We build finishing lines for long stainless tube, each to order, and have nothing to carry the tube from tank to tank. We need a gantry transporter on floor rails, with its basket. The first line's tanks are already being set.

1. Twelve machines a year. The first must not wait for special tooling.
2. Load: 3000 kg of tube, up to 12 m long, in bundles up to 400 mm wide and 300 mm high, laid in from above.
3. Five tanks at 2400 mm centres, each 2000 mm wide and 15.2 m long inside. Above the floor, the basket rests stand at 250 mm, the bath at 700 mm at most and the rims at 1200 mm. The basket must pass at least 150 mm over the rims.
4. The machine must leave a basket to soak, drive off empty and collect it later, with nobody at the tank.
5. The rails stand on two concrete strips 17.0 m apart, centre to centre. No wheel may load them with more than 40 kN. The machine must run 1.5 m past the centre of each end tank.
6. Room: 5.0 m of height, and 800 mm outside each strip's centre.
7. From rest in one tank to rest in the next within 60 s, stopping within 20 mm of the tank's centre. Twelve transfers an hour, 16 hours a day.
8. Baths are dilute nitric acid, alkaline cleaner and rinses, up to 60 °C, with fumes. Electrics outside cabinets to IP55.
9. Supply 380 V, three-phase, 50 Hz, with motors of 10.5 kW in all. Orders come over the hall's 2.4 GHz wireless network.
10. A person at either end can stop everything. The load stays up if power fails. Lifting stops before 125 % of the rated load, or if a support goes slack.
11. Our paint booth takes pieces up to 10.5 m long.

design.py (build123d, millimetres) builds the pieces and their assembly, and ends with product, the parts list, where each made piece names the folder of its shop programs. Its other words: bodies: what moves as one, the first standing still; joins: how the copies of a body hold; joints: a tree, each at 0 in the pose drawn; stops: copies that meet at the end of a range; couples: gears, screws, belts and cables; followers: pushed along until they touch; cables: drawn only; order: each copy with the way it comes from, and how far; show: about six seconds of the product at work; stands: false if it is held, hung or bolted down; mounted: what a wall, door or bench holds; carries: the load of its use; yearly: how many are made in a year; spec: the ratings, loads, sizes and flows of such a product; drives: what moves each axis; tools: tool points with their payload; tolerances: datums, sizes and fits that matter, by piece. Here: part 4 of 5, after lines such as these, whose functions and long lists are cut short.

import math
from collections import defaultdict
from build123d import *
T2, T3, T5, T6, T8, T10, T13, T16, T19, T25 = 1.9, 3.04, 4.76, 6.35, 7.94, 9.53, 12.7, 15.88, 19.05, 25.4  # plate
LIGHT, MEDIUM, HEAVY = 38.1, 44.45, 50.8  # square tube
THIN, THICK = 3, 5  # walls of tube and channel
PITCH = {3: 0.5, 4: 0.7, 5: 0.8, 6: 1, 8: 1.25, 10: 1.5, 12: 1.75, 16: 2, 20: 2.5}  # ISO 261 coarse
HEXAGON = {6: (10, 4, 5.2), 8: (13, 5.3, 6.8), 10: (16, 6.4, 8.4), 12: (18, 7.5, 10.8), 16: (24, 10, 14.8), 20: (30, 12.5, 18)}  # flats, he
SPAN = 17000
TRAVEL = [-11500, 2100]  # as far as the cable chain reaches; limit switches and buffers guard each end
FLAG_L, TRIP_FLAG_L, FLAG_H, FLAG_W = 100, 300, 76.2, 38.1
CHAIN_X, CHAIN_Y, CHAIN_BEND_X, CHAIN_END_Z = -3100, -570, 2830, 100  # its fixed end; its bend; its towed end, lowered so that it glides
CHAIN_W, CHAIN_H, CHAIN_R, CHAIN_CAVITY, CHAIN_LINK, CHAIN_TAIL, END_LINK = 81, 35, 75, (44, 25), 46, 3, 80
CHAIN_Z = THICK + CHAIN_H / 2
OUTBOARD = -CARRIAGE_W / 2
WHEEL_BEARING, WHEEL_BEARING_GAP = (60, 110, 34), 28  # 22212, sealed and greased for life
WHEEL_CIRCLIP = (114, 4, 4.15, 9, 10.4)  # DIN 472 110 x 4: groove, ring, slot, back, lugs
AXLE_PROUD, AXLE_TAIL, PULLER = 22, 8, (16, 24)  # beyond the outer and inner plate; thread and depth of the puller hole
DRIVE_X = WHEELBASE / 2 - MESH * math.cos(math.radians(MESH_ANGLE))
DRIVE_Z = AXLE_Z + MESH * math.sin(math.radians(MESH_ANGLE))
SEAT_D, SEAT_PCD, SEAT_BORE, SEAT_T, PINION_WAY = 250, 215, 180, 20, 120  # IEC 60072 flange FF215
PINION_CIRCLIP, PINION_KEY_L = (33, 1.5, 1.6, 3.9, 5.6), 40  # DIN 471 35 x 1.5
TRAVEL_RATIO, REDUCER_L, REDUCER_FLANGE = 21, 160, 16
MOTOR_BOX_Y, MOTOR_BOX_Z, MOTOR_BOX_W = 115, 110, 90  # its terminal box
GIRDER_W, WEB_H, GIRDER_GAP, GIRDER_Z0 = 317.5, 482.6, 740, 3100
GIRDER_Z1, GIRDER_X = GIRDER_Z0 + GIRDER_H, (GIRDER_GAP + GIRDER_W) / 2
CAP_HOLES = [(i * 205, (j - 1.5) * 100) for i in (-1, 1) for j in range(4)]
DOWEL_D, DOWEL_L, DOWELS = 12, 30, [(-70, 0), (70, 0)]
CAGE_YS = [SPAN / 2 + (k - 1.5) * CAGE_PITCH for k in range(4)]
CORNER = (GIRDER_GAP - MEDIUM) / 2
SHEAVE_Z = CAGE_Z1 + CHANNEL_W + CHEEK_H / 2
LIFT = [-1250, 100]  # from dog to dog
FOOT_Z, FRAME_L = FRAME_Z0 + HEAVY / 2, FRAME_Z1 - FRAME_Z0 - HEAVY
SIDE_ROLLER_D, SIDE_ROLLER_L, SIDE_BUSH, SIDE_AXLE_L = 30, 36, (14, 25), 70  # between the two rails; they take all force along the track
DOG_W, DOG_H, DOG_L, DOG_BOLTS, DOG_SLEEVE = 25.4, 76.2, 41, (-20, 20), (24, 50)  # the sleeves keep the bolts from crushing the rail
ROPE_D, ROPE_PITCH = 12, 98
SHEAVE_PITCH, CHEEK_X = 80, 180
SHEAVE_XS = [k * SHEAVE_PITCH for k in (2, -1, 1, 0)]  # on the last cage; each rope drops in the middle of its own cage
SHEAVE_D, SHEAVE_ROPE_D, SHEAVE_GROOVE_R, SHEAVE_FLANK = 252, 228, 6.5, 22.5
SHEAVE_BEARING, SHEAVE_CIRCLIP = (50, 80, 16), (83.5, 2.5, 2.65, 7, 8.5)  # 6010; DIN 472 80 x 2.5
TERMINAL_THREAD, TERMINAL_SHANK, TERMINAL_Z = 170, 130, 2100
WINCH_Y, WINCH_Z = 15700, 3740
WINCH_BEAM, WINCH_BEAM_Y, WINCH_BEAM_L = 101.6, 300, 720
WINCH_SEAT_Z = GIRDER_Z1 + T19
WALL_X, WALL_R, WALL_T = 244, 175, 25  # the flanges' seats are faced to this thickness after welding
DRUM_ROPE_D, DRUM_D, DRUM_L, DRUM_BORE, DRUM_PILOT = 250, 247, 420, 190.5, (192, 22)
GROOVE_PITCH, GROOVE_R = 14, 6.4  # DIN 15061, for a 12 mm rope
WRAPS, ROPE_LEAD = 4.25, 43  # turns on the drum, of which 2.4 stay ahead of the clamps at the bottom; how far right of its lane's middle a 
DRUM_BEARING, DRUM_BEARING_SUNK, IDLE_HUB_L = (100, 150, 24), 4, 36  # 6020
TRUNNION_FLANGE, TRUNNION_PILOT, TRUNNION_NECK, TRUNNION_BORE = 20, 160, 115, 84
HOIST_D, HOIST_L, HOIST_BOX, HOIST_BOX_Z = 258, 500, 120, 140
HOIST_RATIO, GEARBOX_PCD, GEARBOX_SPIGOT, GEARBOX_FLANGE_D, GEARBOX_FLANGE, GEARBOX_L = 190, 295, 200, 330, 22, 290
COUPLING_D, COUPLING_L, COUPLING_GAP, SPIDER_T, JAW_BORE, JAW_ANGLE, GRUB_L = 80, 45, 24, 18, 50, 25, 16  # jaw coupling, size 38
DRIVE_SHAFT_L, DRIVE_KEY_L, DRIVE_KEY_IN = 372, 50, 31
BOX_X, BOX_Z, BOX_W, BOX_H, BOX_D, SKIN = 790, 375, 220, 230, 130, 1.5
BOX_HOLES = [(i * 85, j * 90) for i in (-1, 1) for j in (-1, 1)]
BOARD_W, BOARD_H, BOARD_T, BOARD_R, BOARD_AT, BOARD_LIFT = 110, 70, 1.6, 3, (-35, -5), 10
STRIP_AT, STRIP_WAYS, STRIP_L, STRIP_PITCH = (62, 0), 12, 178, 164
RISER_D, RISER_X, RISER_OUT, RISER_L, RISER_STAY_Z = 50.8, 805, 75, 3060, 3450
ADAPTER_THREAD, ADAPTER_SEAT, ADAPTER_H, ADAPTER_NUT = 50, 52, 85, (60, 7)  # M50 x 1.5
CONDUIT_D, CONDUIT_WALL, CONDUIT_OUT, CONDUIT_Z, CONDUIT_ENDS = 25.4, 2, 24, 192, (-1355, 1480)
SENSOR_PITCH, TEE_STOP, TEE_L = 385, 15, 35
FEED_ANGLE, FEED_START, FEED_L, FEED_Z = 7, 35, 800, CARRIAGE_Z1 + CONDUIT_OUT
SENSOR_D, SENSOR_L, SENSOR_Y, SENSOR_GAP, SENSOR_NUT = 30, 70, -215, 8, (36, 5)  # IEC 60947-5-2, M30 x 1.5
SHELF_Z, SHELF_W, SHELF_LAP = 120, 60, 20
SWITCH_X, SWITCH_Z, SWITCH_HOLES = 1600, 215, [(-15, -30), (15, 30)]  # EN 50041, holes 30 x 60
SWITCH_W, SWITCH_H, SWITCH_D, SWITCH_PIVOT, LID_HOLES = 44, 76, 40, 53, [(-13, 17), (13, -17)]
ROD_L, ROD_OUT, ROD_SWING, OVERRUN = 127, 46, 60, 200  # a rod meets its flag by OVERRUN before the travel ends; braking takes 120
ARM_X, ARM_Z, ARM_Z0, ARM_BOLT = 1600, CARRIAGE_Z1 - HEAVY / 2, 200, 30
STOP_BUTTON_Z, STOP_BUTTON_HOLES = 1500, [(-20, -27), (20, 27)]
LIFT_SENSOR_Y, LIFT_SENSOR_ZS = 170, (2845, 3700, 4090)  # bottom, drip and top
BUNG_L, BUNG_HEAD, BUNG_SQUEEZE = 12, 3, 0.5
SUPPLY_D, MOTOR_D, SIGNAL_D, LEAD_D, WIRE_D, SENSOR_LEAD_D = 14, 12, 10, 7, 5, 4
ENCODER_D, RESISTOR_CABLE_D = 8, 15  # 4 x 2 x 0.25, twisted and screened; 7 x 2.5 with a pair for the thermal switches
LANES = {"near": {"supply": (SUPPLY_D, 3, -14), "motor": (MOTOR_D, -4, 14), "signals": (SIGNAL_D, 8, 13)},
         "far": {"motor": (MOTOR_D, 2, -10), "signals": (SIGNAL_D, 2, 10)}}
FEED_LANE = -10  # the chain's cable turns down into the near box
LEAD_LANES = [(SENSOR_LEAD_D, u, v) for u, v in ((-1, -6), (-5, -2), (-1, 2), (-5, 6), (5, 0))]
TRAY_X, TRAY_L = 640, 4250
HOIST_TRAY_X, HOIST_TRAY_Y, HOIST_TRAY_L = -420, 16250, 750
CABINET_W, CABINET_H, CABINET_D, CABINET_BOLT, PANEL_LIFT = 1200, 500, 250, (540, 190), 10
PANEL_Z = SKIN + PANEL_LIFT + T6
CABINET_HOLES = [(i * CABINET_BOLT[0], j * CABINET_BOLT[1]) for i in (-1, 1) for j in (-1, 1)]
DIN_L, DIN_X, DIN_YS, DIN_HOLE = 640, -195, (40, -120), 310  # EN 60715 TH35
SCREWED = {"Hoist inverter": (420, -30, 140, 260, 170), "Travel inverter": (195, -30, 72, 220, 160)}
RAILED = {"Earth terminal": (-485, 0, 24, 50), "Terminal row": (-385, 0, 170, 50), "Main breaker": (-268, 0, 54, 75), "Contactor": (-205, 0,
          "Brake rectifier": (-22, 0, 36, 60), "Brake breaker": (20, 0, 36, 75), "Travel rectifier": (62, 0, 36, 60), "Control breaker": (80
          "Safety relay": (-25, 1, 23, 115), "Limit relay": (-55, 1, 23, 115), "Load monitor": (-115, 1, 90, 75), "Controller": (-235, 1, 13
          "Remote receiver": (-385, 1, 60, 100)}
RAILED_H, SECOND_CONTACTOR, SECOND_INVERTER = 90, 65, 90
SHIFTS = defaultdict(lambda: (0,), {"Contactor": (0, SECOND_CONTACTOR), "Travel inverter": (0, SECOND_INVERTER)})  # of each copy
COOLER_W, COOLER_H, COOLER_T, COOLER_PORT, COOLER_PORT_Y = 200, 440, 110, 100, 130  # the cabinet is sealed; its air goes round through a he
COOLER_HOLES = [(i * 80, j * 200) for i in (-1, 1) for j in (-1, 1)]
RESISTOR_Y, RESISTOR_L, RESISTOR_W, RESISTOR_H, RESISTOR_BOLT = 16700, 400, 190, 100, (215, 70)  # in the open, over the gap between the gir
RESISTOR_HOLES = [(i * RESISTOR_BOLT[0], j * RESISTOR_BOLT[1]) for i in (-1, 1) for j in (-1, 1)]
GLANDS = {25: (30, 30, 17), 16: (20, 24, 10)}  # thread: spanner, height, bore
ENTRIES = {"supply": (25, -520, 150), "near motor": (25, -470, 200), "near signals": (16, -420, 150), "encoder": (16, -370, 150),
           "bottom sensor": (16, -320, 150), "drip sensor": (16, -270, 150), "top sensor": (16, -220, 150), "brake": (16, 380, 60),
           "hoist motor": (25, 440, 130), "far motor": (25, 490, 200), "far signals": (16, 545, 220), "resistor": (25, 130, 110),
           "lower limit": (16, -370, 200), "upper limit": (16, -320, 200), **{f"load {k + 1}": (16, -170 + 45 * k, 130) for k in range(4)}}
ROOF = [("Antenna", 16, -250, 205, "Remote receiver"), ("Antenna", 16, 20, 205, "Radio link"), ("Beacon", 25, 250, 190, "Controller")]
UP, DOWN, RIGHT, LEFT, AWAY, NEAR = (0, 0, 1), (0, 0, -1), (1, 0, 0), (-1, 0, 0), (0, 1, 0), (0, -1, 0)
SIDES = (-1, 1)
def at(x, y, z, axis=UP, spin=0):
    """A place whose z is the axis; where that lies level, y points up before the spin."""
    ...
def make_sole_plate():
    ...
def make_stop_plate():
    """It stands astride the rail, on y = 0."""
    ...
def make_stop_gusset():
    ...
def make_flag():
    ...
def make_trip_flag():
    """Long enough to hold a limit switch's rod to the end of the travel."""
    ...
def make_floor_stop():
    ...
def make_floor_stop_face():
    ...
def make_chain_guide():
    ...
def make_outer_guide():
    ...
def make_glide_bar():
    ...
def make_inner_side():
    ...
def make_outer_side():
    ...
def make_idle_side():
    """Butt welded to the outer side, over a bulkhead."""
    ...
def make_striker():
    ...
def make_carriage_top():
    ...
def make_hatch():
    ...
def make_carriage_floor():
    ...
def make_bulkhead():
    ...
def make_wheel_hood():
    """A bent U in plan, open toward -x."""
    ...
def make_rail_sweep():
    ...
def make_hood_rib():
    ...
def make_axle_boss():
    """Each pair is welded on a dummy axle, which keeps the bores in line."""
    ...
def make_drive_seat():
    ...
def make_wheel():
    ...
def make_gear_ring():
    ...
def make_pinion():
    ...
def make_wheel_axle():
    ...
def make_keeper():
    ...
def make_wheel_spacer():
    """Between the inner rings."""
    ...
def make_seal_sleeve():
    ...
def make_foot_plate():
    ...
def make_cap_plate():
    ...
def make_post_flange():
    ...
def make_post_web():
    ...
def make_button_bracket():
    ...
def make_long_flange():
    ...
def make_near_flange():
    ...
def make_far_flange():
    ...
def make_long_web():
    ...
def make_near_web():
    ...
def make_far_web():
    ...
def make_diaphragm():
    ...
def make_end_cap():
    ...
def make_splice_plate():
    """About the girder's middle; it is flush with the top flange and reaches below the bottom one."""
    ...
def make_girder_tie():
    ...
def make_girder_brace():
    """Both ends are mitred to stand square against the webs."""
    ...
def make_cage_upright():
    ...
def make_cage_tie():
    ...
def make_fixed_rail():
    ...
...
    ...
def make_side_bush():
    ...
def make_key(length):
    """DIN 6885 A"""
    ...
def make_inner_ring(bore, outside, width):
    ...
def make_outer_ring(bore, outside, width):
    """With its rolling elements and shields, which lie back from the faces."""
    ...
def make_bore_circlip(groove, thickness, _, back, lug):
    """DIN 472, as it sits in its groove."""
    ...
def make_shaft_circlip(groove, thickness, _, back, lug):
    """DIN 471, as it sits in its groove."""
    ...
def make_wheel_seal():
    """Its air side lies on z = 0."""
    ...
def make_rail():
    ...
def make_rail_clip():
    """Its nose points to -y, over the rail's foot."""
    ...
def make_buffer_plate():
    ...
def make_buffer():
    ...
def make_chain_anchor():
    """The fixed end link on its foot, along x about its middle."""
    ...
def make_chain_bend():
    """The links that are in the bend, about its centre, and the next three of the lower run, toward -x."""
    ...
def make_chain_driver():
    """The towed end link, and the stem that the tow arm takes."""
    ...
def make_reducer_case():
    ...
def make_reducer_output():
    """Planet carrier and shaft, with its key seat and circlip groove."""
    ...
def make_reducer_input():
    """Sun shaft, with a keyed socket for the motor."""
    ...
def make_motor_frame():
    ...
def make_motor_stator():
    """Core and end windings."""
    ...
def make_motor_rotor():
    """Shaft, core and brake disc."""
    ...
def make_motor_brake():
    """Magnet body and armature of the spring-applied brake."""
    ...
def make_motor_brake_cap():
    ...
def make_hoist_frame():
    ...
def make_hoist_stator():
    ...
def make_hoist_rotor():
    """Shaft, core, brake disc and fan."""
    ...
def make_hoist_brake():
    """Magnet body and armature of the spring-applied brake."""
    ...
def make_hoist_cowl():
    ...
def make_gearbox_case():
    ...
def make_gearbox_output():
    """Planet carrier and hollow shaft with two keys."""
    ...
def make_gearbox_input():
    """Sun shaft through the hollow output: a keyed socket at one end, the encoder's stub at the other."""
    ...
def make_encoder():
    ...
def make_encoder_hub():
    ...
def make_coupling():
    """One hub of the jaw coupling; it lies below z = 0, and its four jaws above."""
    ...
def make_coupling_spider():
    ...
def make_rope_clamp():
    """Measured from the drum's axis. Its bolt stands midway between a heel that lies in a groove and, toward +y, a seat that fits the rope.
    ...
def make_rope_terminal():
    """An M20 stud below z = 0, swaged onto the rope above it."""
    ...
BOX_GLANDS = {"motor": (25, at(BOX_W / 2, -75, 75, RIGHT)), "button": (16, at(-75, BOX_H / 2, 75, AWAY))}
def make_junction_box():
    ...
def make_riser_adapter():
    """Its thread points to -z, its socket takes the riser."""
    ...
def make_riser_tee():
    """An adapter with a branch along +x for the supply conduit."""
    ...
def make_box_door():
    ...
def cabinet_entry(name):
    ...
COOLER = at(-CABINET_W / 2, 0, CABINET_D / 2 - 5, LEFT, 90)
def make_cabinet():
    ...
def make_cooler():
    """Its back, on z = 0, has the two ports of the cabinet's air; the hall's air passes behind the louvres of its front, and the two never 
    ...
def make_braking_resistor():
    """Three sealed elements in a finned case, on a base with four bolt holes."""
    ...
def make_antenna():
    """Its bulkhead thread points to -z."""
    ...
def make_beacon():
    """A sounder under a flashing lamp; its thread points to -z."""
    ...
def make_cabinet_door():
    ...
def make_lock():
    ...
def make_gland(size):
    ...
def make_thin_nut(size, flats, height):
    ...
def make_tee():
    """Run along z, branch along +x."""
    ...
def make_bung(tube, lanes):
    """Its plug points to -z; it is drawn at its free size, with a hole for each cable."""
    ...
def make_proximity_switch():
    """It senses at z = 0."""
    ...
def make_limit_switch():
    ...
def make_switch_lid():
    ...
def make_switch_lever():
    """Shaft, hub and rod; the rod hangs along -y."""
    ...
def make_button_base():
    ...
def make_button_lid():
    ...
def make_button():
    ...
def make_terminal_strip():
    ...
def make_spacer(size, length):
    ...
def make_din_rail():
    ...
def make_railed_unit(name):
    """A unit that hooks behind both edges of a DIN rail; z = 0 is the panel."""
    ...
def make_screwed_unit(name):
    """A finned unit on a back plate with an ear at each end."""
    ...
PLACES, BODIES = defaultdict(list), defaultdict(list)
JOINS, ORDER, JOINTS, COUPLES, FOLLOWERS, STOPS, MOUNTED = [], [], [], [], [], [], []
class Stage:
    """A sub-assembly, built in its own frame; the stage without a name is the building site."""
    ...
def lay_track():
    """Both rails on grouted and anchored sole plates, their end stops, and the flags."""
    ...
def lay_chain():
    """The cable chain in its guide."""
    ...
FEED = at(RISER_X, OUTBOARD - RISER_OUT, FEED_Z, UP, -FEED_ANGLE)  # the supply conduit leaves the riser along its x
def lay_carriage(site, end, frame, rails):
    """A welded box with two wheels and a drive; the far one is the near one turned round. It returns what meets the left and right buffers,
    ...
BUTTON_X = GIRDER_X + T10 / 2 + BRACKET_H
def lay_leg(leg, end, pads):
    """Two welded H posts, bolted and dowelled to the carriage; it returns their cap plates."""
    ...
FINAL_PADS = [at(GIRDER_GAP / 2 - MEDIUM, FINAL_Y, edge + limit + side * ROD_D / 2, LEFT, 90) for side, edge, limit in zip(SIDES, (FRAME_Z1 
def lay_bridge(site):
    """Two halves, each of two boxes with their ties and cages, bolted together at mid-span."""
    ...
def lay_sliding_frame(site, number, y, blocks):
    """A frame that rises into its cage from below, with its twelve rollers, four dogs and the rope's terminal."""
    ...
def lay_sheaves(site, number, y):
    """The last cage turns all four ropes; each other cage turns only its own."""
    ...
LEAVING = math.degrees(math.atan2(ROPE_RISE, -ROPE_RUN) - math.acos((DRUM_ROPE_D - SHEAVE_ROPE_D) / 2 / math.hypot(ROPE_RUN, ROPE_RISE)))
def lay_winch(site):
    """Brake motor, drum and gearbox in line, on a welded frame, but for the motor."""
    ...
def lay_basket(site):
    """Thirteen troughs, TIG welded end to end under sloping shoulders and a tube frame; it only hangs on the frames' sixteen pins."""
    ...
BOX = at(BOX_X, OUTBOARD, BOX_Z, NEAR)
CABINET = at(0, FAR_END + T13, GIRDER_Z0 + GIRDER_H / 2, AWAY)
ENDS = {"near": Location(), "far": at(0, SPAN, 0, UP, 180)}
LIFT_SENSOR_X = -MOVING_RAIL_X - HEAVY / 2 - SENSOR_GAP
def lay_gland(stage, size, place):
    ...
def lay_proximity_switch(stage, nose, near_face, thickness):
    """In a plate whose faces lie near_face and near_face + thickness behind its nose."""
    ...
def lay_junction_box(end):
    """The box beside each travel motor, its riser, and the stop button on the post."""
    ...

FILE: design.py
def lay_limit_switch(stage, name, pad, axis, flag, way):
    """On its pad; the flag swings its rod about the axis."""
    seat, out = pad * Pos(0, 0, T10), tuple(Plane(pad).z_dir)
    pivot = seat * Pos(0, -SWITCH_PIVOT, 0)
    lever = stage.unit([("Limit switch", seat), ("Switch lever", pivot, name)], way, 250)[1]
    stage.each("Screw M5x45", [seat * Pos(u, v, SWITCH_D) for u, v in SWITCH_HOLES], out, 55)
    stage.one("Switch lid", seat * Pos(0, 0, SWITCH_D), out, 20)
    stage.each("Screw M3x10", [seat * Pos(u, v, SWITCH_D + 3) for u, v in LID_HOLES], out, 15)
    stage.hinge(name, "portal", tuple(pivot.position), axis, range=[0, ROD_SWING])
    FOLLOWERS.append({"joint": name, "between": [lever, flag], "toward": -1})


def lay_travel_sensors(end, case, adapter, trips):
    """Conduit, station sensors and limit switches; each carriage finds its own flag, which squares the portal at every stop."""
    site, y, run = Stage(frame=ENDS[end]), OUTBOARD - CONDUIT_OUT, lambda x: at(x, OUTBOARD - CONDUIT_OUT, CONDUIT_Z, RIGHT)
    inlet = Stage(f"{end} box inlet", site.frame * at(TEE_XS[-1], y, CONDUIT_Z + TEE_STOP))
    stub = inlet.one("Box conduit", at(0, 0, 0), UP, 10, glue=[case])
    inlet.one("Box bung", at(0, 0, BOX_CONDUIT_L), UP, BUNG_L + 5, press=[stub])
    site.take(inlet, DOWN, 20)
    tee = site.one("Tee", run(TEE_XS[-1]) * Rot(0, 0, 90), DOWN, 30, glue=[stub])
    site.one("Right conduit", run(TEE_XS[-1] + TEE_STOP), RIGHT, 600, glue=[tee])
    for x in reversed(TEE_XS[:-1]):
        pipe = site.one("Middle conduit", run(x + TEE_STOP), LEFT, SENSOR_PITCH, glue=[tee])
        tee = site.one("Tee", run(x) * Rot(0, 0, 180), LEFT, 25, glue=[pipe])
    site.one("Left conduit", run(CONDUIT_ENDS[0]), LEFT, 850, glue=[tee])
    if end == "near":
        feed = site.one("Feed conduit", FEED * at(FEED_START, 0, 0, RIGHT), tuple(Plane(FEED).x_dir), FEED_L, glue=[adapter])
        site.one("Feed bung", FEED * at(FEED_START + FEED_L, 0, 0, RIGHT), tuple(Plane(FEED).x_dir), BUNG_L + 5, press=[feed])
    for x in TEE_XS[:3]:
        lay_proximity_switch(site, at(x, SENSOR_Y, FLAG_H + SENSOR_GAP), SHELF_Z - FLAG_H - SENSOR_GAP, T6)
    for side, name, trip in zip(SIDES if end == "near" else SIDES[::-1], ("left limit", "right limit"), trips):
        lay_limit_switch(site, name if end == "near" else f"far {name}", at(side * SWITCH_X, OUTBOARD, SWITCH_Z, NEAR), (0, side, 0), trip, NEAR)


def lay_cabinet():
    """The switchgear, on the far end of the girders."""
    stage = Stage(frame=CABINET)
    stage.one("Cabinet", at(0, 0, 0), UP, 50)
    stage.each("Panel spacer", [at(u, v, SKIN) for u, v in CABINET_HOLES], UP, CABINET_D)
    stage.one("Cabinet panel", at(0, 0, SKIN + PANEL_LIFT), UP, CABINET_D)
    stage.each("Bolt M10x30", [at(u, v, PANEL_Z) for u, v in CABINET_HOLES], UP, CABINET_D)
    stage.one("Cooler", COOLER, LEFT, 20)
    stage.each("Screw M5x10", [COOLER * at(u, v, -SKIN, DOWN) for u, v in COOLER_HOLES], RIGHT, 70)
    for name, (x, y, *_) in SCREWED.items():
        stage.each(name, [at(x + shift, y, PANEL_Z) for shift in SHIFTS[name]], UP, CABINET_D)
    stage.each("Screw M5x10", [at(u, v, PANEL_Z + 4) for u, v in PANEL_HOLES], UP, CABINET_D)
    rails = stage.each("DIN rail", [at(DIN_X, y, PANEL_Z) for y in DIN_YS], UP, CABINET_D)
    stage.each("Screw M5x10", [at(u, v, PANEL_Z + 1) for u, v in DIN_HOLES], UP, CABINET_D)
    for name, (x, row, _, _) in RAILED.items():
        stage.each(name, [at(x + shift, DIN_YS[row], PANEL_Z) for shift in SHIFTS[name]], UP, CABINET_D, snap=[rails[row]])
    for name, (size, _, _) in ENTRIES.items():
        lay_gland(stage, size, cabinet_entry(name))
    for piece, _, x, out, _ in ROOF:
        stage.one(piece, at(x, CABINET_H / 2, out, AWAY), AWAY, 15)
        stage.one(f"{piece} nut", at(x, CABINET_H / 2 - SKIN, out, NEAR), NEAR, 15)
    stage.unit([("Cabinet door", at(0, 0, 0)), ("Cabinet lock", at(CABINET_W / 2 - 35, 0, CABINET_D))], UP, 30)


def lay_out():
    """The whole machine, in the order in which it is erected; it returns the three motors."""
    site, motors, caps = Stage(), [], {}
    rails, buffers, trips = lay_track()
    lay_chain()
    for (end, frame), rail, pair, half in zip(ENDS.items(), rails, buffers, SIDES):
        noses, pads, motor = lay_carriage(site, end, frame, rail)
        motors.append(motor)
        caps[half] = lay_leg(Stage(frame=frame), end, pads)[::-half]
        STOPS.extend({"joint": "travel", "at": limit, "between": [nose, buffer]} for limit, nose, buffer in zip(TRAVEL, noses, pair))
    site.bolted(10, 65, HEAVY, [(ARM_X, CHAIN_Y - HEAVY / 2, ARM_Z0 + ARM_BOLT)], NEAR, "Locknut")
    blocks, pads = lay_bridge(site)
    for (half, side), pad in pads.items():
        x, y = side * GIRDER_X, SPAN / 2 * (1 + half)
        for face in SIDES:
            site.bolted(20, 55, 2 * T16, [(x + u, y + v, GIRDER_Z0) for u, v in CAP_HOLES if u * face > 0], UP)
        site.each("Dowel", [at(x + u, y + v, GIRDER_Z0 - 2 * T16) for u, v in DOWELS], DOWN, 35, press=[pad, caps[half][side > 0]])
    JOINTS.append({"name": "lift", "type": "slide", "on": "portal", "moves": "lift", "at": [0, SPAN / 2, FOOT_Z], "axis": UP, "range": LIFT})
    for number, (y, pair) in enumerate(zip(CAGE_YS, blocks), 1):
        lay_sliding_frame(site, number, y, pair)
        lay_sheaves(site, number, y)
    motors.append(lay_winch(site))
    lay_basket(site)
    for z in LIFT_SENSOR_ZS:
        lay_proximity_switch(site, at(LIFT_SENSOR_X, CAGE_YS[-1] + LIFT_SENSOR_Y, z, LEFT), LIFT_SENSOR_X + GIRDER_GAP / 2 - MEDIUM - T8, T8)
    for name, pad, axis in zip(("lower limit", "upper limit"), FINAL_PADS, (RIGHT, LEFT)):
        lay_limit_switch(Stage(frame=Pos(0, CAGE_YS[-1], 0)), name, pad, axis, "Lift flag-2", AWAY)
    for end in ENDS:
        lay_travel_sensors(end, *lay_junction_box(end), trips[end])
    site.one("Braking resistor", at(0, RESISTOR_Y, GIRDER_Z1), UP, 50)
    site.each("Bolt M8x20", [at(u, RESISTOR_Y + v, GIRDER_Z1 + 4) for u, v in RESISTOR_HOLES], UP, 120)
    lay_cabinet()
    return motors


MOTORS = lay_out()


# ---------------------------------------------------------------- ropes and cables

BEND = 3.3  # radius of a bend, in diameters
EARTH = "green-yellow plastic"
BOARD_INPUTS = [(k - 2) * 18 for k in range(5)]  # terminals along the board's lower edge
BOARD_TRUNK, BOARD_BUTTON, BOARD_TERMINAL_Y = 14, -30, 27  # terminals along its upper edge; both rows from its middle


def way_point(body, point, direction):
    return [body, [round(v, 2) for v in point], [round(v, 4) for v in direction.normalized()]]


def run(frame, *points):
    return [(frame * Pos(*point)).position for point in points]


def cable(d, *corners, finish="black rubber", body="portal", bend=BEND):
    """Straight runs between the corners, with a round bend at each."""
    corners = [Vector(c) for c in corners]
    ways = [(b - a).normalized() for a, b in zip(corners, corners[1:])]
    through = [way_point(body, corners[0], ways[0])]
    for corner, before, after in zip(corners[1:], ways, ways[1:]):
        reach = bend * d * math.tan(math.radians(before.get_angle(after)) / 2)
        if reach > 0.1:
            through += [way_point(body, corner - before * reach, before), way_point(body, corner + after * reach, after)]
    return {"d": d, "finish": finish, "through": [*through, way_point(body, corners[-1], ways[-1])]}


def rope(number):
    """From its clamps, round the drum, over the last cage's sheave and its own, and down to its terminal."""
    lead, y, steps = SHEAVE_XS[number], CAGE_YS[number], round(8 * WRAPS)

    def on_circle(body, x, y, z, diameter, angle, rise=0):
        out = Vector(AWAY).rotate(Axis.X, angle)
        return way_point(body, Vector(x, y, z) + out * (diameter / 2), out.rotate(Axis.X, 90) + Vector(rise, 0, 0))

    through = [on_circle("drum" if k <= 16 else "portal", ROPE_ANCHORS[number] + k / 8 * GROOVE_PITCH, WINCH_Y, WINCH_Z, DRUM_ROPE_D,
                         LEAVING - 45 * (steps - k), GROOVE_PITCH / (math.pi * DRUM_ROPE_D)) for k in range(steps + 1)]
    stations = [(lead, CAGE_YS[-1], LEAVING), (lead, CAGE_YS[-1], 90), (0, y, 90), (0, y, 135), (0, y, 180)]
    through += [on_circle("portal", x, cage + SHEAVE_ROPE_D / 2, SHEAVE_Z, SHEAVE_ROPE_D, angle) for x, cage, angle in dict.fromkeys(stations)]
    return {"d": ROPE_D, "finish": "stainless steel", "through": [*through, way_point("lift", (0, y, TERMINAL_Z + 20), Vector(DOWN))]}


def through_chain(y):
    """From the fixed end link, round the bend, to the towed one."""
    turns = [Vector(DOWN).rotate(Axis.Y, -angle) for angle in range(0, 181, 45)]
    return [way_point("track", (CHAIN_X, y, CHAIN_Z), Vector(RIGHT)), way_point("chain bend", (CHAIN_BEND_X - CHAIN_TAIL * CHAIN_LINK, y, CHAIN_Z), Vector(RIGHT)),
            *[way_point("chain bend", Vector(CHAIN_BEND_X, y, CHAIN_Z + CHAIN_R) + out * CHAIN_R, out.rotate(Axis.Y, -90)) for out in turns],
            way_point("chain float", (ARM_X + END_LINK / 2, y, CHAIN_END_Z), Vector(LEFT))]


def chain_runs():
    d = CHAIN_H - 5
    bands = [through_chain(CHAIN_Y + side * (CHAIN_W - d) / 2) for side in SIDES]
    return [{"d": d, "finish": "black plastic", "through": points} for band in bands for points in (band[:2], band[-2:])]


ROW_Y = sum(DIN_YS) / 2  # the lane between the cabinet's two rows


def terminal(name, side, shift, out):
    """A point on the top (side 1) or underside (-1) of a unit in the cabinet."""
    if name in RAILED:
        return RAILED[name][0] + shift, DIN_YS[RAILED[name][1]] + side * RAILED_H / 2, PANEL_Z + out
    x, y, _, height, _ = SCREWED[name]
    return x + shift, y + side * height / 2, PANEL_Z + out


def into_cabinet(name, lane, end):
    """Down through a gland in the roof, along a lane, and down onto a terminal."""
    _, x, out = ENTRIES[name]
    top = CABINET_H / 2
    return run(CABINET, (x, top + 110, out), (x, lane, out), (end[0], min(lane, end[1] + 55), end[2]), end)


def along_tray(d, x, start, name, lane, end, layer=0):
    """In a tray from y = start to the far end, on its floor or on other cables, then up and over into the cabinet."""
    floor = GIRDER_Z1 + THIN + layer * LEAD_D + d / 2
    return [(x, start, floor), (x, SPAN + 80, floor), (x, SPAN + 220, GIRDER_Z1 + 110), *into_cabinet(name, lane, end)]


def in_riser(end, lane, foot=BOX_Z + 55):
    """The foot and the head of a cable's lane in a riser."""
    _, u, v = LANES[end][lane]
    return run(ENDS[end], *[(RISER_X + u, OUTBOARD - RISER_OUT - v, z) for z in (foot, GIRDER_Z1 + 110)])


def on_strip(end, way, side, above=0):
    """One of the ways of a junction box's terminal strip, counted from the top."""
    return run(ENDS[end] * BOX, (STRIP_AT[0] + 8 * side, STRIP_AT[1] + ((STRIP_WAYS + 1) / 2 - way) * 12, SKIN + T5 + 16 + above))


def on_board(end, x, side):
    """Toward a terminal on the sensor board's upper (side 1) or lower edge."""
    return run(ENDS[end] * BOX, *[(BOARD_AT[0] + x, BOARD_AT[1] + side * (BOARD_TERMINAL_Y + reach), SKIN + T5 + BOARD_LIFT + BOARD_T + 5) for reach in (30, 0)])


def leg_cables(end):
    """From the junction box to the travel motor, from the stop button into the box, and the box's earth wires."""
    leg, box, entry = ENDS[end], ENDS[end] * BOX, DRIVE_Z + MOTOR_BOX_Y
    (_, motor), (_, button), y = *BOX_GLANDS.values(), OUTBOARD - SEAT_T - REDUCER_L - MOTOR_BOX_Z
    loop = run(box, (STRIP_AT[0] - 5, motor.position.Y, motor.position.Z), (BOX_W / 2 + 75, motor.position.Y, motor.position.Z))
    x, out = button.position.X, button.position.Z
    web = GIRDER_X + T10 / 2 + LEAD_D
    drop = run(leg, *[(BUTTON_X + 13.5, 0, STOP_BUTTON_Z - below) for below in (30, 120)], (web, 0, STOP_BUTTON_Z - 250), (web, 0, 800), (BOX_X + x, -60, 700)) + run(box, (x, 260, out), (x, 80, out))
    (u, v), head = BOX_HOLES[-1], SKIN + T5 + 6
    return [cable(SENSOR_LEAD_D, *on_strip(end, 10, 1), *on_strip(end, 10, 1, 23), *run(box, (u, -v, 45), (u, -v, head)), finish=EARTH),
            cable(SENSOR_LEAD_D, *run(box, (u, v, head), (u, v, 50), (u, 30, 85), (u, v - 20, 110), (u, v - 20, BOX_D - SKIN)), finish=EARTH),
            cable(MOTOR_D, *on_strip(end, 9, -1), *loop, *run(leg, (DRIVE_X - 180, y, entry), (DRIVE_X - MOTOR_BOX_W / 2 + 14, y, entry))),
            cable(LEAD_D, *drop, *on_board(end, BOARD_BUTTON, 1), finish="grey rubber")]


def towed(d, shift, *corners, finish="black rubber"):
    """Along the floor to the chain's fixed end, through the chain, and on by the corners, which start at its towed end."""
    y = CHAIN_Y + shift
    floor = cable(d, *run(Pos(CHAIN_X - END_LINK, y), (-200, 0, d / 2), (-120, 0, d / 2), (-40, 0, CHAIN_Z), (0, 0, CHAIN_Z)), body="track")
    rest = cable(d, (ARM_X - END_LINK / 2, y, CHAIN_END_Z), *corners, finish=finish)
    return {**rest, "through": [*floor["through"], *through_chain(y), *rest["through"]]}


def trunk_cables():
    """The supply and the second earth from the floor, and the cables between the cabinet and the two legs."""
    over, driver = lambda x: (x, -130, GIRDER_Z1 + 70), Pos(ARM_X, CHAIN_Y, CHAIN_END_Z)
    supply, motor, signals, bolt = TRAY_X + 32, TRAY_X + 17, TRAY_X + 4, ARM_Z0 + ARM_BOLT - CHAIN_END_Z
    feed = run(FEED, (FEED_START + FEED_L + 80, 0, 0), (FEED_LANE, 0, 0), (FEED_LANE, 0, BOX_Z + 55 - FEED_Z))
    return [
        towed(SUPPLY_D, 0, *run(driver, (-110, 0, 0), (-110, 90, 190), (110, 200, 260)), *feed, *on_strip("near", 2, -1)),
        towed(LEAD_D, -SUPPLY_D, *run(driver, (-80, -SUPPLY_D, 0), (-80, -70, bolt), (0, -70, bolt), (0, -HEAVY / 2 - HEXAGON[10][1], bolt)), finish=EARTH),
        cable(SUPPLY_D, *on_strip("near", 2, 1), *in_riser("near", "supply"), over(supply), *along_tray(SUPPLY_D, supply, -50, "supply", 200, terminal("Main breaker", 1, 0, 35))),
        cable(MOTOR_D, *on_strip("near", 7, -1), *in_riser("near", "motor"), over(motor), *along_tray(MOTOR_D, motor, -50, "near motor", 190, terminal("Travel inverter", 1, 0, 140))),
        cable(SIGNAL_D, on_board("near", BOARD_TRUNK, 1)[1], *in_riser("near", "signals"), over(signals),
              *along_tray(SIGNAL_D, signals, -50, "near signals", 205, terminal("Terminal row", 1, -70, 17)), finish="grey rubber"),
        cable(MOTOR_D, *on_strip("far", 7, -1), *in_riser("far", "motor"), *into_cabinet("far motor", 190, terminal("Travel inverter", 1, SECOND_INVERTER, 140))),
        cable(SIGNAL_D, on_board("far", BOARD_TRUNK, 1)[1], *in_riser("far", "signals"), *into_cabinet("far signals", 205, terminal("Terminal row", 1, 75, 17)), finish="grey rubber"),
    ]


def hoist_cables():
    """Motor, brake, braking resistor, encoder and the three height sensors."""
    box_x, box_y, beam_y = -WALL_X - WALL_T - TRUNNION_FLANGE - HOIST_BOX_Z, WINCH_Y + HOIST_D / 2 + 44, WINCH_Y - WINCH_BEAM_Y
    out = [cable(d, (box_x + shift, box_y, WINCH_Z), (box_x + shift, box_y + 170, WINCH_Z), *along_tray(d, HOIST_TRAY_X + shift, HOIST_TRAY_Y - 40, name, lane, end))
           for d, shift, name, lane, end in ((MOTOR_D, -28, "hoist motor", 200, terminal("Hoist inverter", 1, 20, 115.5)), (LEAD_D, 28, "brake", 175, terminal("Brake rectifier", 1, 8, 25)))]
    x, z = -ENTRIES["resistor"][1], GIRDER_Z1 + RESISTOR_H / 4
    out.append(cable(RESISTOR_CABLE_D, (x, RESISTOR_Y + RESISTOR_W / 2, z), (x, SPAN - 50, z), (x, SPAN + 100, GIRDER_Z1 + 110), *into_cabinet("resistor", 195, terminal("Hoist inverter", 1, -55, 92))))
    x = WALL_X + WALL_T + GEARBOX_L + 30
    out.append(cable(ENCODER_D, (x, WINCH_Y + 29, WINCH_Z), (x, WINCH_Y + 90, WINCH_Z), (TRAY_X - 7, WINCH_Y + 170, WINCH_Z - 50),
                     *along_tray(ENCODER_D, TRAY_X - 7, WINCH_Y + 260, "encoder", 205, terminal("Terminal row", 1, -50, 17), 1), finish="grey rubber"))
    for k, (name, z) in enumerate(zip(("bottom sensor", "drip sensor", "top sensor"), LIFT_SENSOR_ZS)):
        tail, y, post, lane = LIFT_SENSOR_X - SENSOR_L, CAGE_YS[-1] + LIFT_SENSOR_Y, CAGE_YS[-1] + GIRDER_GAP / 2 + 5, TRAY_X - 16 - 7 * k
        x, beam = 7 * (k - 1) - CORNER, (beam_y + 7 * (k - 1), WINCH_SEAT_Z + WIRE_D / 2)
        out.append(cable(WIRE_D, (tail, y, z), (tail - 35, y, z), (tail - 35, post, z), (x, post, z), (x, post, 3850), (-200, *beam), (230, *beam), (300, beam[0], GIRDER_Z1 + 60),
                         (lane, beam[0], GIRDER_Z1 + 60), *along_tray(WIRE_D, lane, beam_y + 120, name, 205, terminal("Terminal row", 1, 12 * k - 30, 17), 1)))
    return out


def safety_cables():
    """The four load pins and the two final limit switches: along a cage's upright, and over into the long tray."""
    out, head, over = [], CHEEK_X + T13 + AXLE_PROUD, GIRDER_Z1 + 90
    for k, y in enumerate(CAGE_YS):
        axle, post, lane = y + SHEAVE_ROPE_D / 2, y + GIRDER_GAP / 2 + WIRE_D, TRAY_X - 21.5 - 5.5 * k
        out.append(cable(WIRE_D, (head - PULLER[1], axle, SHEAVE_Z), (CORNER + 12, axle, SHEAVE_Z), (CORNER + 12, post, SHEAVE_Z), (CORNER + 12, post, over), (lane, post, over),
                         *along_tray(WIRE_D, lane, post + 150, f"load {k + 1}", ROW_Y, terminal("Load monitor", 1, 14 * k - 30, 45)), finish="grey rubber"))
    for k, (name, pad) in enumerate(zip(("lower limit", "upper limit"), FINAL_PADS)):
        side, post, x, lane = -SIDES[k], CAGE_YS[-1] + GIRDER_GAP / 2 + LEAD_D, CORNER - 10 * k, TRAY_X - 14 + 8 * k
        lead = run(Pos(0, CAGE_YS[-1], 0) * pad, *[(side * (SWITCH_W / 2 - 3 + reach), CONDUIT_Z - SWITCH_Z + 8, T10 + SWITCH_D / 2) for reach in (0, 45)])
        high = over + 15 * (k + 1)
        out.append(cable(LEAD_D, *lead, (lead[1].X, post, lead[1].Z), (x, post, lead[1].Z + side * 80), (x, post, high), (lane, post, high),
                         *along_tray(LEAD_D, lane, post + 150, name, 205, terminal("Terminal row", 1, 20 + 20 * k, 17)), finish="yellow rubber"))
    return out


def carriage_cables(end):
    """Three station sensors and two limit switches, through the conduit and up to the board."""
    y, out = OUTBOARD - CONDUIT_OUT, []
    switch = lambda side, lane: [(side * (SWITCH_X - SWITCH_W / 2 + 3 - reach), OUTBOARD - T10 - SWITCH_D / 2, CONDUIT_Z + 8) for reach in (0, 30)] + [(side * (SWITCH_X - 95), y + lane, CONDUIT_Z)]
    sensor = lambda x, lane: [(x, SENSOR_Y, FLAG_H + SENSOR_GAP + SENSOR_L), (x, SENSOR_Y, CONDUIT_Z), (x, y + lane, CONDUIT_Z)]
    for x, (route, where), (d, u, v) in zip(BOARD_INPUTS, [(switch, -1), *[(sensor, x) for x in TEE_XS[:3]], (switch, 1)], LEAD_LANES):
        rise = [(TEE_XS[-1] + u, y - v, z) for z in (CONDUIT_Z, BOX_Z - BOX_H / 2 + 22)]
        out.append(cable(d, *run(ENDS[end], *route(where, -v), *rise), *on_board(end, x, -1)))
    return out

def cabinet_wires():
    """Each wire: diameter, colour, its lane (or two, joined through the gap before the inverters), and its two terminals as (unit, side, shift, height over the panel)."""
    power, branch = (LEAD_D, "black plastic"), (WIRE_D, "black plastic")
    control, earth, gap = (SENSOR_LEAD_D, "blue plastic"), (WIRE_D, EARTH), 135
    second, far = SECOND_CONTACTOR, SECOND_INVERTER
    table = [
        (*power, [ROW_Y + 8], ("Main breaker", -1, 12, 40), ("Contactor", -1, -12, 40)),
        (*power, [115], ("Contactor", 1, 0, 60), ("Contactor", 1, second - 10, 60)),
        (*power, [ROW_Y + 8, 150], ("Contactor", -1, second, 68), ("Hoist inverter", 1, -45, 68)),
        (*power, [ROW_Y + 8], ("Contactor", -1, second + 10, 48), ("Travel breaker", -1, 0, 48)),
        (*power, [125], ("Travel breaker", 1, 0, 50), ("Travel inverter", 1, -28, 50)),
        (*power, [125], ("Travel inverter", 1, -20, 75), ("Travel inverter", 1, far - 20, 75)),
        (*branch, [ROW_Y + 15], ("Contactor", -1, second + 20, 8), ("Brake breaker", -1, 0, 8)),
        (*branch, [110], ("Brake breaker", 1, -5, 15), ("Brake rectifier", 1, -8, 15)),
        (*branch, [110], ("Brake breaker", 1, 5, 15), ("Travel rectifier", 1, 5, 15)),
        (*branch, [110], ("Travel rectifier", 1, 10, 32), ("Travel inverter", 1, -10, 140)),  # to the brake pair in each motor's cable
        (*branch, [118], ("Travel rectifier", 1, -8, 32), ("Travel inverter", 1, far - 10, 140)),
        (*branch, [135], ("Hoist inverter", 1, -65, 92), ("Travel inverter", 1, 25, 92)),  # from their pairs in the resistor's cable
        (*branch, [125], ("Hoist inverter", 1, -65, 100), ("Travel inverter", 1, far + 25, 100)),
        (*branch, [ROW_Y - 10], ("Main breaker", -1, -12, 50), ("Control breaker", 1, 0, 50)),
        (*branch, [-185], ("Control breaker", -1, 0, 18), ("Power supply", -1, 15, 18)),
        (*earth, [-215], ("Earth terminal", -1, -6, 10), ("Travel inverter", -1, 28, 10)),
        (*earth, [-190], ("Travel inverter", -1, 28, 20), ("Travel inverter", -1, far + 28, 20)),
        (*earth, [-195], ("Travel inverter", -1, far + 28, 10), ("Hoist inverter", -1, -66, 10)),
        (*control, [-185], ("Power supply", -1, -15, 30), ("Safety relay", -1, 5, 30)),
        (*control, [-185], ("Power supply", -1, -15, 36), ("Limit relay", -1, 5, 36)),
        (*control, [-195], ("Power supply", -1, 0, 24), ("Load monitor", -1, 30, 24)),
        (*control, [-195], ("Power supply", -1, 0, 42), ("Controller", -1, 40, 42)),
        (*control, [-205], ("Power supply", -1, 15, 54), ("Radio link", -1, 0, 54)),
        (*control, [-205], ("Power supply", -1, 15, 62), ("Remote receiver", -1, 15, 62)),
        (*control, [ROW_Y + 18], ("Power supply", 1, -20, 20), ("Terminal row", -1, -60, 20)),
        (*control, [ROW_Y], ("Safety relay", 1, -5, 15), ("Contactor", -1, 15, 15)),
        (*control, [ROW_Y], ("Safety relay", 1, -5, 28), ("Contactor", -1, second - 15, 28)),
        (*control, [ROW_Y - 18], ("Terminal row", -1, 70, 22), ("Safety relay", 1, 5, 22)),
        (*control, [ROW_Y - 18], ("Terminal row", -1, 30, 10), ("Limit relay", 1, -5, 10)),
        (*control, [-185], ("Limit relay", -1, -5, 85), ("Safety relay", -1, 0, 85)),
        (*control, [-185], ("Load monitor", -1, 20, 50), ("Limit relay", -1, -5, 50)),
        (*control, [-185], ("Load monitor", -1, -30, 30), ("Controller", -1, 55, 30)),
        (*control, [-215], ("Remote receiver", -1, 0, 76), ("Safety relay", -1, 5, 76)),
        (*control, [-225], ("Remote receiver", -1, -15, 70), ("Limit relay", -1, 5, 70)),
        (*control, [-185], ("Remote receiver", -1, 15, 30), ("Controller", -1, -50, 30)),
        (*control, [145, ROW_Y - 10], ("Hoist inverter", 1, -45, 85), ("Safety relay", 1, 5, 85)),  # from the thermal switches' pair
        (*control, [ROW_Y - 18], ("Controller", 1, 40, 36), ("Safety relay", 1, 0, 36)),
        (*control, [ROW_Y], ("Terminal row", -1, 0, 12), ("Controller", 1, -45, 12)),
        (*control, [ROW_Y - 15], ("Radio link", 1, 0, 35), ("Controller", 1, -55, 35)),
        (*control, [ROW_Y + 18], ("Controller", 1, 50, 32), ("Brake rectifier", -1, 0, 32)),
        (*control, [ROW_Y + 18], ("Controller", 1, 58, 26), ("Travel rectifier", -1, 0, 26)),
        (*control, [-228], ("Controller", -1, -20, 48), ("Travel inverter", -1, -28, 48)),
        (*control, [-175], ("Travel inverter", -1, -20, 65), ("Travel inverter", -1, far - 20, 65)),
        (*control, [-236], ("Controller", -1, -35, 48), ("Hoist inverter", -1, 66, 48)),
    ]
    wires = []
    for d, finish, lanes, start, end in table:
        a, b = terminal(*start), terminal(*end)
        across = [(gap, lane, a[2]) for lane in lanes if len(lanes) > 1]
        wires.append(cable(d, *run(CABINET, a, (a[0], lanes[0], a[2]), *across, (b[0], lanes[-1], b[2]), b), finish=finish))
    for _, _, x, out, unit in ROOF:
        b = terminal(unit, 1, 8, 50)
        wires.append(cable(WIRE_D, *run(CABINET, (x, CABINET_H / 2 - 12, out), (x, ROW_Y, out), (b[0], ROW_Y, out), (b[0], ROW_Y, b[2]), b), finish="grey rubber"))
    a, (x, y, z) = terminal("Power supply", -1, 24, 95), (COOLER * Pos(0, -COOLER_PORT_Y, COOLER_T / 2)).position
    return [*wires, cable(SENSOR_LEAD_D, *run(CABINET, a, (a[0], -235, a[2]), (x + 110, -235, z), (x + 110, y, z), (x, y, z)), finish="blue plastic")]


def cabinet_earths():
    """From the earth terminal to the supply's earth core, to a bolt that holds the cabinet to the girders, and to the door."""
    (_, x, out), (u, v), routes = ENTRIES["supply"], CABINET_HOLES[1], []
    for shift, high, lane, *rest in ((6, 25, 150, (x, 170, out), (x, CABINET_H / 2 - 15, out)),
                                     (-6, 15, 120, (u, 140, PANEL_Z + 45), (u, v, PANEL_Z + 45), (u, v, PANEL_Z + HEXAGON[10][1])),
                                     (-6, 27, 105, (u, 105, 150), (u, 0, 190), (u, 0, CABINET_D - SKIN))):
        a = terminal("Earth terminal", 1, shift, high)
        routes.append(cable(WIRE_D, *run(CABINET, a, (a[0], lane, a[2]), *rest), finish=EARTH))
    return routes


CABLES = [*map(rope, range(len(CAGE_YS))), *chain_runs(), *trunk_cables(), *leg_cables("near"), *leg_cables("far"), *hoist_cables(), *safety_cables(),
          *carriage_cables("near"), *carriage_cables("far"), *cabinet_wires(), *cabinet_earths()]


# ---------------------------------------------------------------- assembly

def copies(name, piece):
    return [place * piece for place in PLACES[name]]


if __name__ == "__main__":
    assembly = Compound(children=[
        *copies("Sole plate", make_sole_plate()),  # Sole plate
        *copies("Rail", make_rail()),  # Rail
        *copies("Rail clip", make_rail_clip()),  # Rail clip
        *copies("Bolt M12x30", make_bolt(12, 30)),  # Bolt M12x30
        *copies("Stop plate", make_stop_plate()),  # Stop plate
        *copies("Stop gusset", make_stop_gusset()),  # Stop gusset
        *copies("Buffer plate", make_buffer_plate()),  # Buffer plate
        *copies("Buffer", make_buffer()),  # Buffer
        *copies("Nut M16", make_nut(16)),  # Nut M16
        *copies("Floor stop", make_floor_stop()),  # Floor stop
        *copies("Floor stop face", make_floor_stop_face()),  # Floor stop face
        *copies("Flag", make_flag()),  # Flag
        *copies("Trip flag", make_trip_flag()),  # Trip flag
        *copies("Chain guide", make_chain_guide()),  # Chain guide
        *copies("Outer guide", make_outer_guide()),  # Outer guide
        *copies("Glide bar", make_glide_bar()),  # Glide bar
        *copies("Chain anchor", make_chain_anchor()),  # Chain anchor
        *copies("Chain bend", make_chain_bend()),  # Chain bend
        *copies("Chain driver", make_chain_driver()),  # Chain driver
        *copies("Outer side", make_outer_side()),  # Outer side
        *copies("Idle side", make_idle_side()),  # Idle side
        *copies("Axle boss", make_axle_boss()),  # Axle boss
        *copies("Drive seat", make_drive_seat()),  # Drive seat
        *copies("Carriage floor", make_carriage_floor()),  # Carriage floor
        *copies("Bulkhead", make_bulkhead()),  # Bulkhead
        *copies("Inner side", make_inner_side()),  # Inner side
        *copies("Carriage top", make_carriage_top()),  # Carriage top
        *copies("Wheel hood", make_wheel_hood()),  # Wheel hood
        *copies("Striker", make_striker()),  # Striker
        *copies("Striker cap", make_striker_cap()),  # Striker cap
        *copies("Rail sweep", make_rail_sweep()),  # Rail sweep
        *copies("Hood rib", make_hood_rib()),  # Hood rib
        *copies("Foot plate", make_foot_plate()),  # Foot plate
        *copies("Tow arm", make_tow_arm()),  # Tow arm
        *copies("Tow leg", make_tow_leg()),  # Tow leg
        *copies("Switch pad", make_switch_pad()),  # Switch pad
        *copies("Sensor shelf", make_sensor_shelf()),  # Sensor shelf
        *copies("Conduit saddle", make_conduit_saddle()),  # Conduit saddle
        *copies("Wheel", make_wheel()),  # Wheel
        *copies("Wheel circlip", make_bore_circlip(*WHEEL_CIRCLIP)),  # Wheel circlip
        *copies("Wheel bearing inner ring", make_inner_ring(*WHEEL_BEARING)),  # Wheel bearing inner ring
        *copies("Wheel bearing outer ring", make_outer_ring(*WHEEL_BEARING)),  # Wheel bearing outer ring
        *copies("Wheel seal", make_wheel_seal()),  # Wheel seal
        *copies("Seal sleeve", make_seal_sleeve()),  # Seal sleeve
        *copies("Wheel spacer", make_wheel_spacer()),  # Wheel spacer
        *copies("Wheel axle", make_wheel_axle()),  # Wheel axle
        *copies("Keeper", make_keeper()),  # Keeper
        *copies("Bolt M8x20", make_bolt(8, 20)),  # Bolt M8x20
        *copies("Gear ring", make_gear_ring()),  # Gear ring
        *copies("Bolt M12x60", make_bolt(12, 60)),  # Bolt M12x60
        *copies("Reducer case", make_reducer_case()),  # Reducer case
        *copies("Reducer output", make_reducer_output()),  # Reducer output
        *copies("Reducer input", make_reducer_input()),  # Reducer input
        *copies("Key 10x8x40", make_key(PINION_KEY_L)),  # Key 10x8x40
        *copies("Pinion", make_pinion()),  # Pinion
        *copies("Pinion circlip", make_shaft_circlip(*PINION_CIRCLIP)),  # Pinion circlip
        *copies("Motor frame", make_motor_frame()),  # Motor frame
        *copies("Motor stator", make_motor_stator()),  # Motor stator
        *copies("Motor brake", make_motor_brake()),  # Motor brake
        *copies("Motor brake cap", make_motor_brake_cap()),  # Motor brake cap
        *copies("Motor rotor", make_motor_rotor()),  # Motor rotor
        *copies("Screw M10x30", make_screw(10, 30)),  # Screw M10x30
        *copies("Bolt M12x35", make_bolt(12, 35)),  # Bolt M12x35
        *copies("Hatch", make_hatch()),  # Hatch
        *copies("Post web", make_post_web()),  # Post web
        *copies("Post flange", make_post_flange()),  # Post flange
        *copies("Cap plate", make_cap_plate()),  # Cap plate
        *copies("Button bracket", make_button_bracket()),  # Button bracket
        *copies("Bolt M20x55", make_bolt(20, 55)),  # Bolt M20x55
        *copies("Nut M20", make_nut(20)),  # Nut M20
        *copies("Dowel", make_dowel()),  # Dowel
        *copies("Bolt M10x65", make_bolt(10, 65)),  # Bolt M10x65
        *copies("Locknut M10", make_locknut(10)),  # Locknut M10
        *copies("Long flange", make_long_flange()),  # Long flange
        *copies("Near flange", make_near_flange()),  # Near flange
        *copies("Diaphragm", make_diaphragm()),  # Diaphragm
        *copies("Long web", make_long_web()),  # Long web
        *copies("Near web", make_near_web()),  # Near web
        *copies("End cap", make_end_cap()),  # End cap
        *copies("Splice plate", make_splice_plate()),  # Splice plate
        *copies("Girder tie", make_girder_tie()),  # Girder tie
        *copies("Girder brace", make_girder_brace()),  # Girder brace
        *copies("Cage upright", make_cage_upright()),  # Cage upright
        *copies("Cage foot", make_cage_foot()),  # Cage foot
        *copies("Cage tie", make_cage_tie()),  # Cage tie
        *copies("Fixed rail", make_fixed_rail()),  # Fixed rail
        *copies("Roller plate", make_roller_plate()),  # Roller plate
        *copies("Cage cap", make_cage_cap()),  # Cage cap
        *copies("Cheek", make_cheek()),  # Cheek
        *copies("Cable tray", make_cable_tray()),  # Cable tray
        *copies("Riser stay", make_riser_stay()),  # Riser stay
        *copies("Far flange", make_far_flange()),  # Far flange
        *copies("Far web", make_far_web()),  # Far web
        *copies("Winch pad", make_winch_pad()),  # Winch pad
        *copies("Hoist tray", make_hoist_tray()),  # Hoist tray
        *copies("Lift sensor arm", make_lift_sensor_arm()),  # Lift sensor arm
        *copies("Resistor bar", make_resistor_bar()),  # Resistor bar
        *copies("Cabinet bar", make_cabinet_bar()),  # Cabinet bar
        *copies("Bolt M20x65", make_bolt(20, 65)),  # Bolt M20x65
        *copies("Foot cross bar", make_foot_cross_bar()),  # Foot cross bar
        *copies("Foot side bar", make_foot_side_bar()),  # Foot side bar
        *copies("Rope bar", make_rope_bar()),  # Rope bar
        *copies("Frame upright", make_frame_upright()),  # Frame upright
        *copies("Hanger bar", make_hanger_bar()),  # Hanger bar
        *copies("Hanger pin", make_hanger_pin()),  # Hanger pin
        *copies("Hanger cap", make_hanger_cap()),  # Hanger cap
        *copies("Frame cross tie", make_frame_cross_tie()),  # Frame cross tie
        *copies("Frame side tie", make_frame_side_tie()),  # Frame side tie
        *copies("Moving rail", make_moving_rail()),  # Moving rail
        *copies("Rail cap", make_rail_cap()),  # Rail cap
        *copies("Upright cap", make_upright_cap()),  # Upright cap
        *copies("Dog", make_dog()),  # Dog
        *copies("Dog sleeve", make_spacer(12, DOG_SLEEVE[1])),  # Dog sleeve
        *copies("Bolt M12x70", make_bolt(12, 70)),  # Bolt M12x70
        *copies("Side roller", make_side_roller()),  # Side roller
        *copies("Side bush", make_side_bush()),  # Side bush
        *copies("Side axle", make_dowel(SIDE_AXLE_L)),  # Side axle
        *copies("Roller block", make_roller_block()),  # Roller block
        *copies("Roller", make_roller()),  # Roller
        *copies("Roller pin", make_roller_pin()),  # Roller pin
        *copies("Locknut M12", make_locknut(12)),  # Locknut M12
        *copies("Rope nut", make_nut(20)),  # Rope nut
        *copies("Rope terminal", make_rope_terminal()),  # Rope terminal
        *copies("Sheave", make_sheave()),  # Sheave
        *copies("Sheave circlip", make_bore_circlip(*SHEAVE_CIRCLIP)),  # Sheave circlip
        *copies("Sheave bearing inner ring", make_inner_ring(*SHEAVE_BEARING)),  # Sheave bearing inner ring
        *copies("Sheave bearing outer ring", make_outer_ring(*SHEAVE_BEARING)),  # Sheave bearing outer ring
        *copies("Sheave ring", make_sheave_ring()),  # Sheave ring
        *copies("Long spacer", make_long_spacer()),  # Long spacer
        *copies("Sheave axle", make_sheave_axle()),  # Sheave axle
        *copies("Rope guard", make_rope_guard()),  # Rope guard
        *copies("Bolt M8x25", make_bolt(8, 25)),  # Bolt M8x25
        *copies("Lift flag", make_lift_flag()),  # Lift flag
        *copies("End spacer", make_end_spacer()),  # End spacer
        *copies("Sheave spacer", make_sheave_spacer()),  # Sheave spacer
        *copies("Winch beam", make_winch_beam()),  # Winch beam
        *copies("Motor wall", make_motor_wall()),  # Motor wall
        *copies("Gearbox wall", make_gearbox_wall()),  # Gearbox wall
        *copies("Drum guard", make_drum_guard()),  # Drum guard
        *copies("Winch foot", make_winch_foot()),  # Winch foot
        *copies("Drum", make_drum()),  # Drum
        *copies("Drive hub", make_drive_hub()),  # Drive hub
        *copies("Screw M12x40", make_screw(12, 40)),  # Screw M12x40
        *copies("Idle hub", make_idle_hub()),  # Idle hub
        *copies("Drum bearing inner ring", make_inner_ring(*DRUM_BEARING)),  # Drum bearing inner ring
        *copies("Drum bearing outer ring", make_outer_ring(*DRUM_BEARING)),  # Drum bearing outer ring
        *copies("Rope clamp", make_rope_clamp()),  # Rope clamp
        *copies("Bolt M12x45", make_bolt(12, 45)),  # Bolt M12x45
        *copies("Gearbox case", make_gearbox_case()),  # Gearbox case
        *copies("Gearbox output", make_gearbox_output()),  # Gearbox output
        *copies("Gearbox input", make_gearbox_input()),  # Gearbox input
        *copies("Bolt M16x45", make_bolt(16, 45)),  # Bolt M16x45
        *copies("Encoder", make_encoder()),  # Encoder
        *copies("Encoder hub", make_encoder_hub()),  # Encoder hub
        *copies("Screw M4x12", make_screw(4, 12)),  # Screw M4x12
        *copies("Trunnion", make_trunnion()),  # Trunnion
        *copies("Drive shaft", make_drive_shaft()),  # Drive shaft
        *copies("Key 10x8x50", make_key(DRIVE_KEY_L)),  # Key 10x8x50
        *copies("Coupling", make_coupling()),  # Coupling
        *copies("Coupling spider", make_coupling_spider()),  # Coupling spider
        *copies("Grub screw", make_rod(8, GRUB_L)),  # Grub screw
        *copies("Stud", make_rod(12, 75)),  # Stud
        *copies("Hoist frame", make_hoist_frame()),  # Hoist frame
        *copies("Hoist stator", make_hoist_stator()),  # Hoist stator
        *copies("Hoist brake", make_hoist_brake()),  # Hoist brake
        *copies("Hoist cowl", make_hoist_cowl()),  # Hoist cowl
        *copies("Hoist rotor", make_hoist_rotor()),  # Hoist rotor
        *copies("Bolt M16x35", make_bolt(16, 35)),  # Bolt M16x35
        *copies("Trough", make_trough()),  # Trough
        *copies("Bearer", make_bearer()),  # Bearer
        *copies("Shoulder", make_shoulder()),  # Shoulder
        *copies("Side rim", make_side_rim()),  # Side rim
        *copies("Inner rim", make_inner_rim()),  # Inner rim
        *copies("Rib", make_rib()),  # Rib
        *copies("Basket end", make_basket_end()),  # Basket end
        *copies("End rim", make_end_rim()),  # End rim
        *copies("Rim cap", make_rim_cap()),  # Rim cap
        *copies("Basket cross bar", make_basket_cross_bar()),  # Basket cross bar
        *copies("Lug seat", make_lug_seat()),  # Lug seat
        *copies("Lug post", make_lug_post()),  # Lug post
        *copies("Lug ledge", make_lug_ledge()),  # Lug ledge
        *copies("Lug", make_lug()),  # Lug
        *copies("Lug stay", make_lug_stay()),  # Lug stay
        *copies("Proximity switch", make_proximity_switch()),  # Proximity switch
        *copies("Sensor nut", make_thin_nut(SENSOR_D, *SENSOR_NUT)),  # Sensor nut
        *copies("Near box", make_junction_box()),  # Near box
        *copies("Box panel", make_box_panel()),  # Box panel
        *copies("Screw M6x16", make_screw(6, 16)),  # Screw M6x16
        *copies("Gland M25", make_gland(25)),  # Gland M25
        *copies("Gland nut M25", make_thin_nut(25, GLANDS[25][0] + 2, 5)),  # Gland nut M25
        *copies("Gland M16", make_gland(16)),  # Gland M16
        *copies("Gland nut M16", make_thin_nut(16, GLANDS[16][0] + 2, 5)),  # Gland nut M16
        *copies("Riser tee", make_riser_tee()),  # Riser tee
        *copies("Riser nut", make_thin_nut(ADAPTER_THREAD, *ADAPTER_NUT)),  # Riser nut
        *copies("Terminal strip", make_terminal_strip()),  # Terminal strip
        *copies("Screw M4x10", make_screw(4, 10)),  # Screw M4x10
        *copies("Board spacer", make_spacer(3, BOARD_LIFT)),  # Board spacer
        *copies("Sensor board", make_sensor_board()),  # Sensor board
        *copies("Screw M3x16", make_screw(3, 16)),  # Screw M3x16
        *copies("Near box door", make_box_door()),  # Near box door
        *copies("Near box lock", make_lock()),  # Near box lock
        *copies("Riser", make_riser()),  # Riser
        *copies("Near riser bung", make_bung(RISER_D, LANES["near"].values())),  # Near riser bung
        *copies("Button base", make_button_base()),  # Button base
        *copies("Button lid", make_button_lid()),  # Button lid
        *copies("Button", make_button()),  # Button
        *copies("Box conduit", make_box_conduit()),  # Box conduit
        *copies("Box bung", make_bung(CONDUIT_D, LEAD_LANES)),  # Box bung
        *copies("Tee", make_tee()),  # Tee
        *copies("Right conduit", make_right_conduit()),  # Right conduit
        *copies("Middle conduit", make_middle_conduit()),  # Middle conduit
        *copies("Left conduit", make_left_conduit()),  # Left conduit
        *copies("Feed conduit", make_feed_conduit()),  # Feed conduit
        *copies("Feed bung", make_bung(CONDUIT_D, [(SUPPLY_D, 0, 0)])),  # Feed bung
        *copies("Limit switch", make_limit_switch()),  # Limit switch
        *copies("Switch lever", make_switch_lever()),  # Switch lever
        *copies("Screw M5x45", make_screw(5, 45)),  # Screw M5x45
        *copies("Switch lid", make_switch_lid()),  # Switch lid
        *copies("Screw M3x10", make_screw(3, 10)),  # Screw M3x10
        *copies("Far box", make_junction_box()),  # Far box
        *copies("Riser adapter", make_riser_adapter()),  # Riser adapter
        *copies("Far box door", make_box_door()),  # Far box door
        *copies("Far box lock", make_lock()),  # Far box lock
        *copies("Far riser bung", make_bung(RISER_D, LANES["far"].values())),  # Far riser bung
        *copies("Cabinet", make_cabinet()),  # Cabinet
        *copies("Panel spacer", make_spacer(10, PANEL_LIFT)),  # Panel spacer
        *copies("Cabinet panel", make_cabinet_panel()),  # Cabinet panel
        *copies("Bolt M10x30", make_bolt(10, 30)),  # Bolt M10x30
        *copies("Cooler", make_cooler()),  # Cooler
        *copies("Hoist inverter", make_screwed_unit("Hoist inverter")),  # Hoist inverter
        *copies("Travel inverter", make_screwed_unit("Travel inverter")),  # Travel inverter
        *copies("Braking resistor", make_braking_resistor()),  # Braking resistor
        *copies("Screw M5x10", make_screw(5, 10)),  # Screw M5x10
        *copies("DIN rail", make_din_rail()),  # DIN rail
        *copies("Earth terminal", make_railed_unit("Earth terminal")),  # Earth terminal
        *copies("Terminal row", make_railed_unit("Terminal row")),  # Terminal row
        *copies("Main breaker", make_railed_unit("Main breaker")),  # Main breaker
        *copies("Contactor", make_railed_unit("Contactor")),  # Contactor
        *copies("Brake rectifier", make_railed_unit("Brake rectifier")),  # Brake rectifier
        *copies("Brake breaker", make_railed_unit("Brake breaker")),  # Brake breaker
        *copies("Control breaker", make_railed_unit("Control breaker")),  # Control breaker
        *copies("Power supply", make_railed_unit("Power supply")),  # Power supply
        *copies("Safety relay", make_railed_unit("Safety relay")),  # Safety relay
        *copies("Controller", make_railed_unit("Controller")),  # Controller
        *copies("Radio link", make_railed_unit("Radio link")),  # Radio link
        *copies("Travel breaker", make_railed_unit("Travel breaker")),  # Travel breaker
        *copies("Travel rectifier", make_railed_unit("Travel rectifier")),  # Travel rectifier
        *copies("Limit relay", make_railed_unit("Limit relay")),  # Limit relay
        *copies("Load monitor", make_railed_unit("Load monitor")),  # Load monitor
        *copies("Remote receiver", make_railed_unit("Remote receiver")),  # Remote receiver
        *copies("Antenna", make_antenna()),  # Antenna
        *copies("Antenna nut", make_thin_nut(16, GLANDS[16][0] + 2, 5)),  # Antenna nut
        *copies("Beacon", make_beacon()),  # Beacon
        *copies("Beacon nut", make_thin_nut(25, GLANDS[25][0] + 2, 5)),  # Beacon nut
        *copies("Cabinet door", make_cabinet_door()),  # Cabinet door
        *copies("Cabinet lock", make_lock()),  # Cabinet lock
    ])


# ---------------------------------------------------------------- product

RED, S235, S355, C45, CRMO, STAINLESS = "#ea3a2a paint", "mild steel S235", "structural steel S355", "steel C45", "alloy steel 42CrMo4", "stainless steel 316"


def made(material, finish, *names):
    return {name: {"folder": name.lower().replace(" ", "_"), "material": material, "finish": finish} for name in names}


def bought(title, *parts):
    """A unit as sold; parts: (piece, material, finish, grams), and a dict of further words if it has any."""
    return {name: {"bought": title, "material": material, "finish": finish, "grams": grams, **(more[0] if more else {})} for name, material, finish, grams, *more in parts}


def threads(male, size, spans, pitch=None):
    return {"threads": [{"male": male, "d": size, "pitch": pitch or PITCH[size], "from": list(a), "to": list(b)} for a, b in spans]}
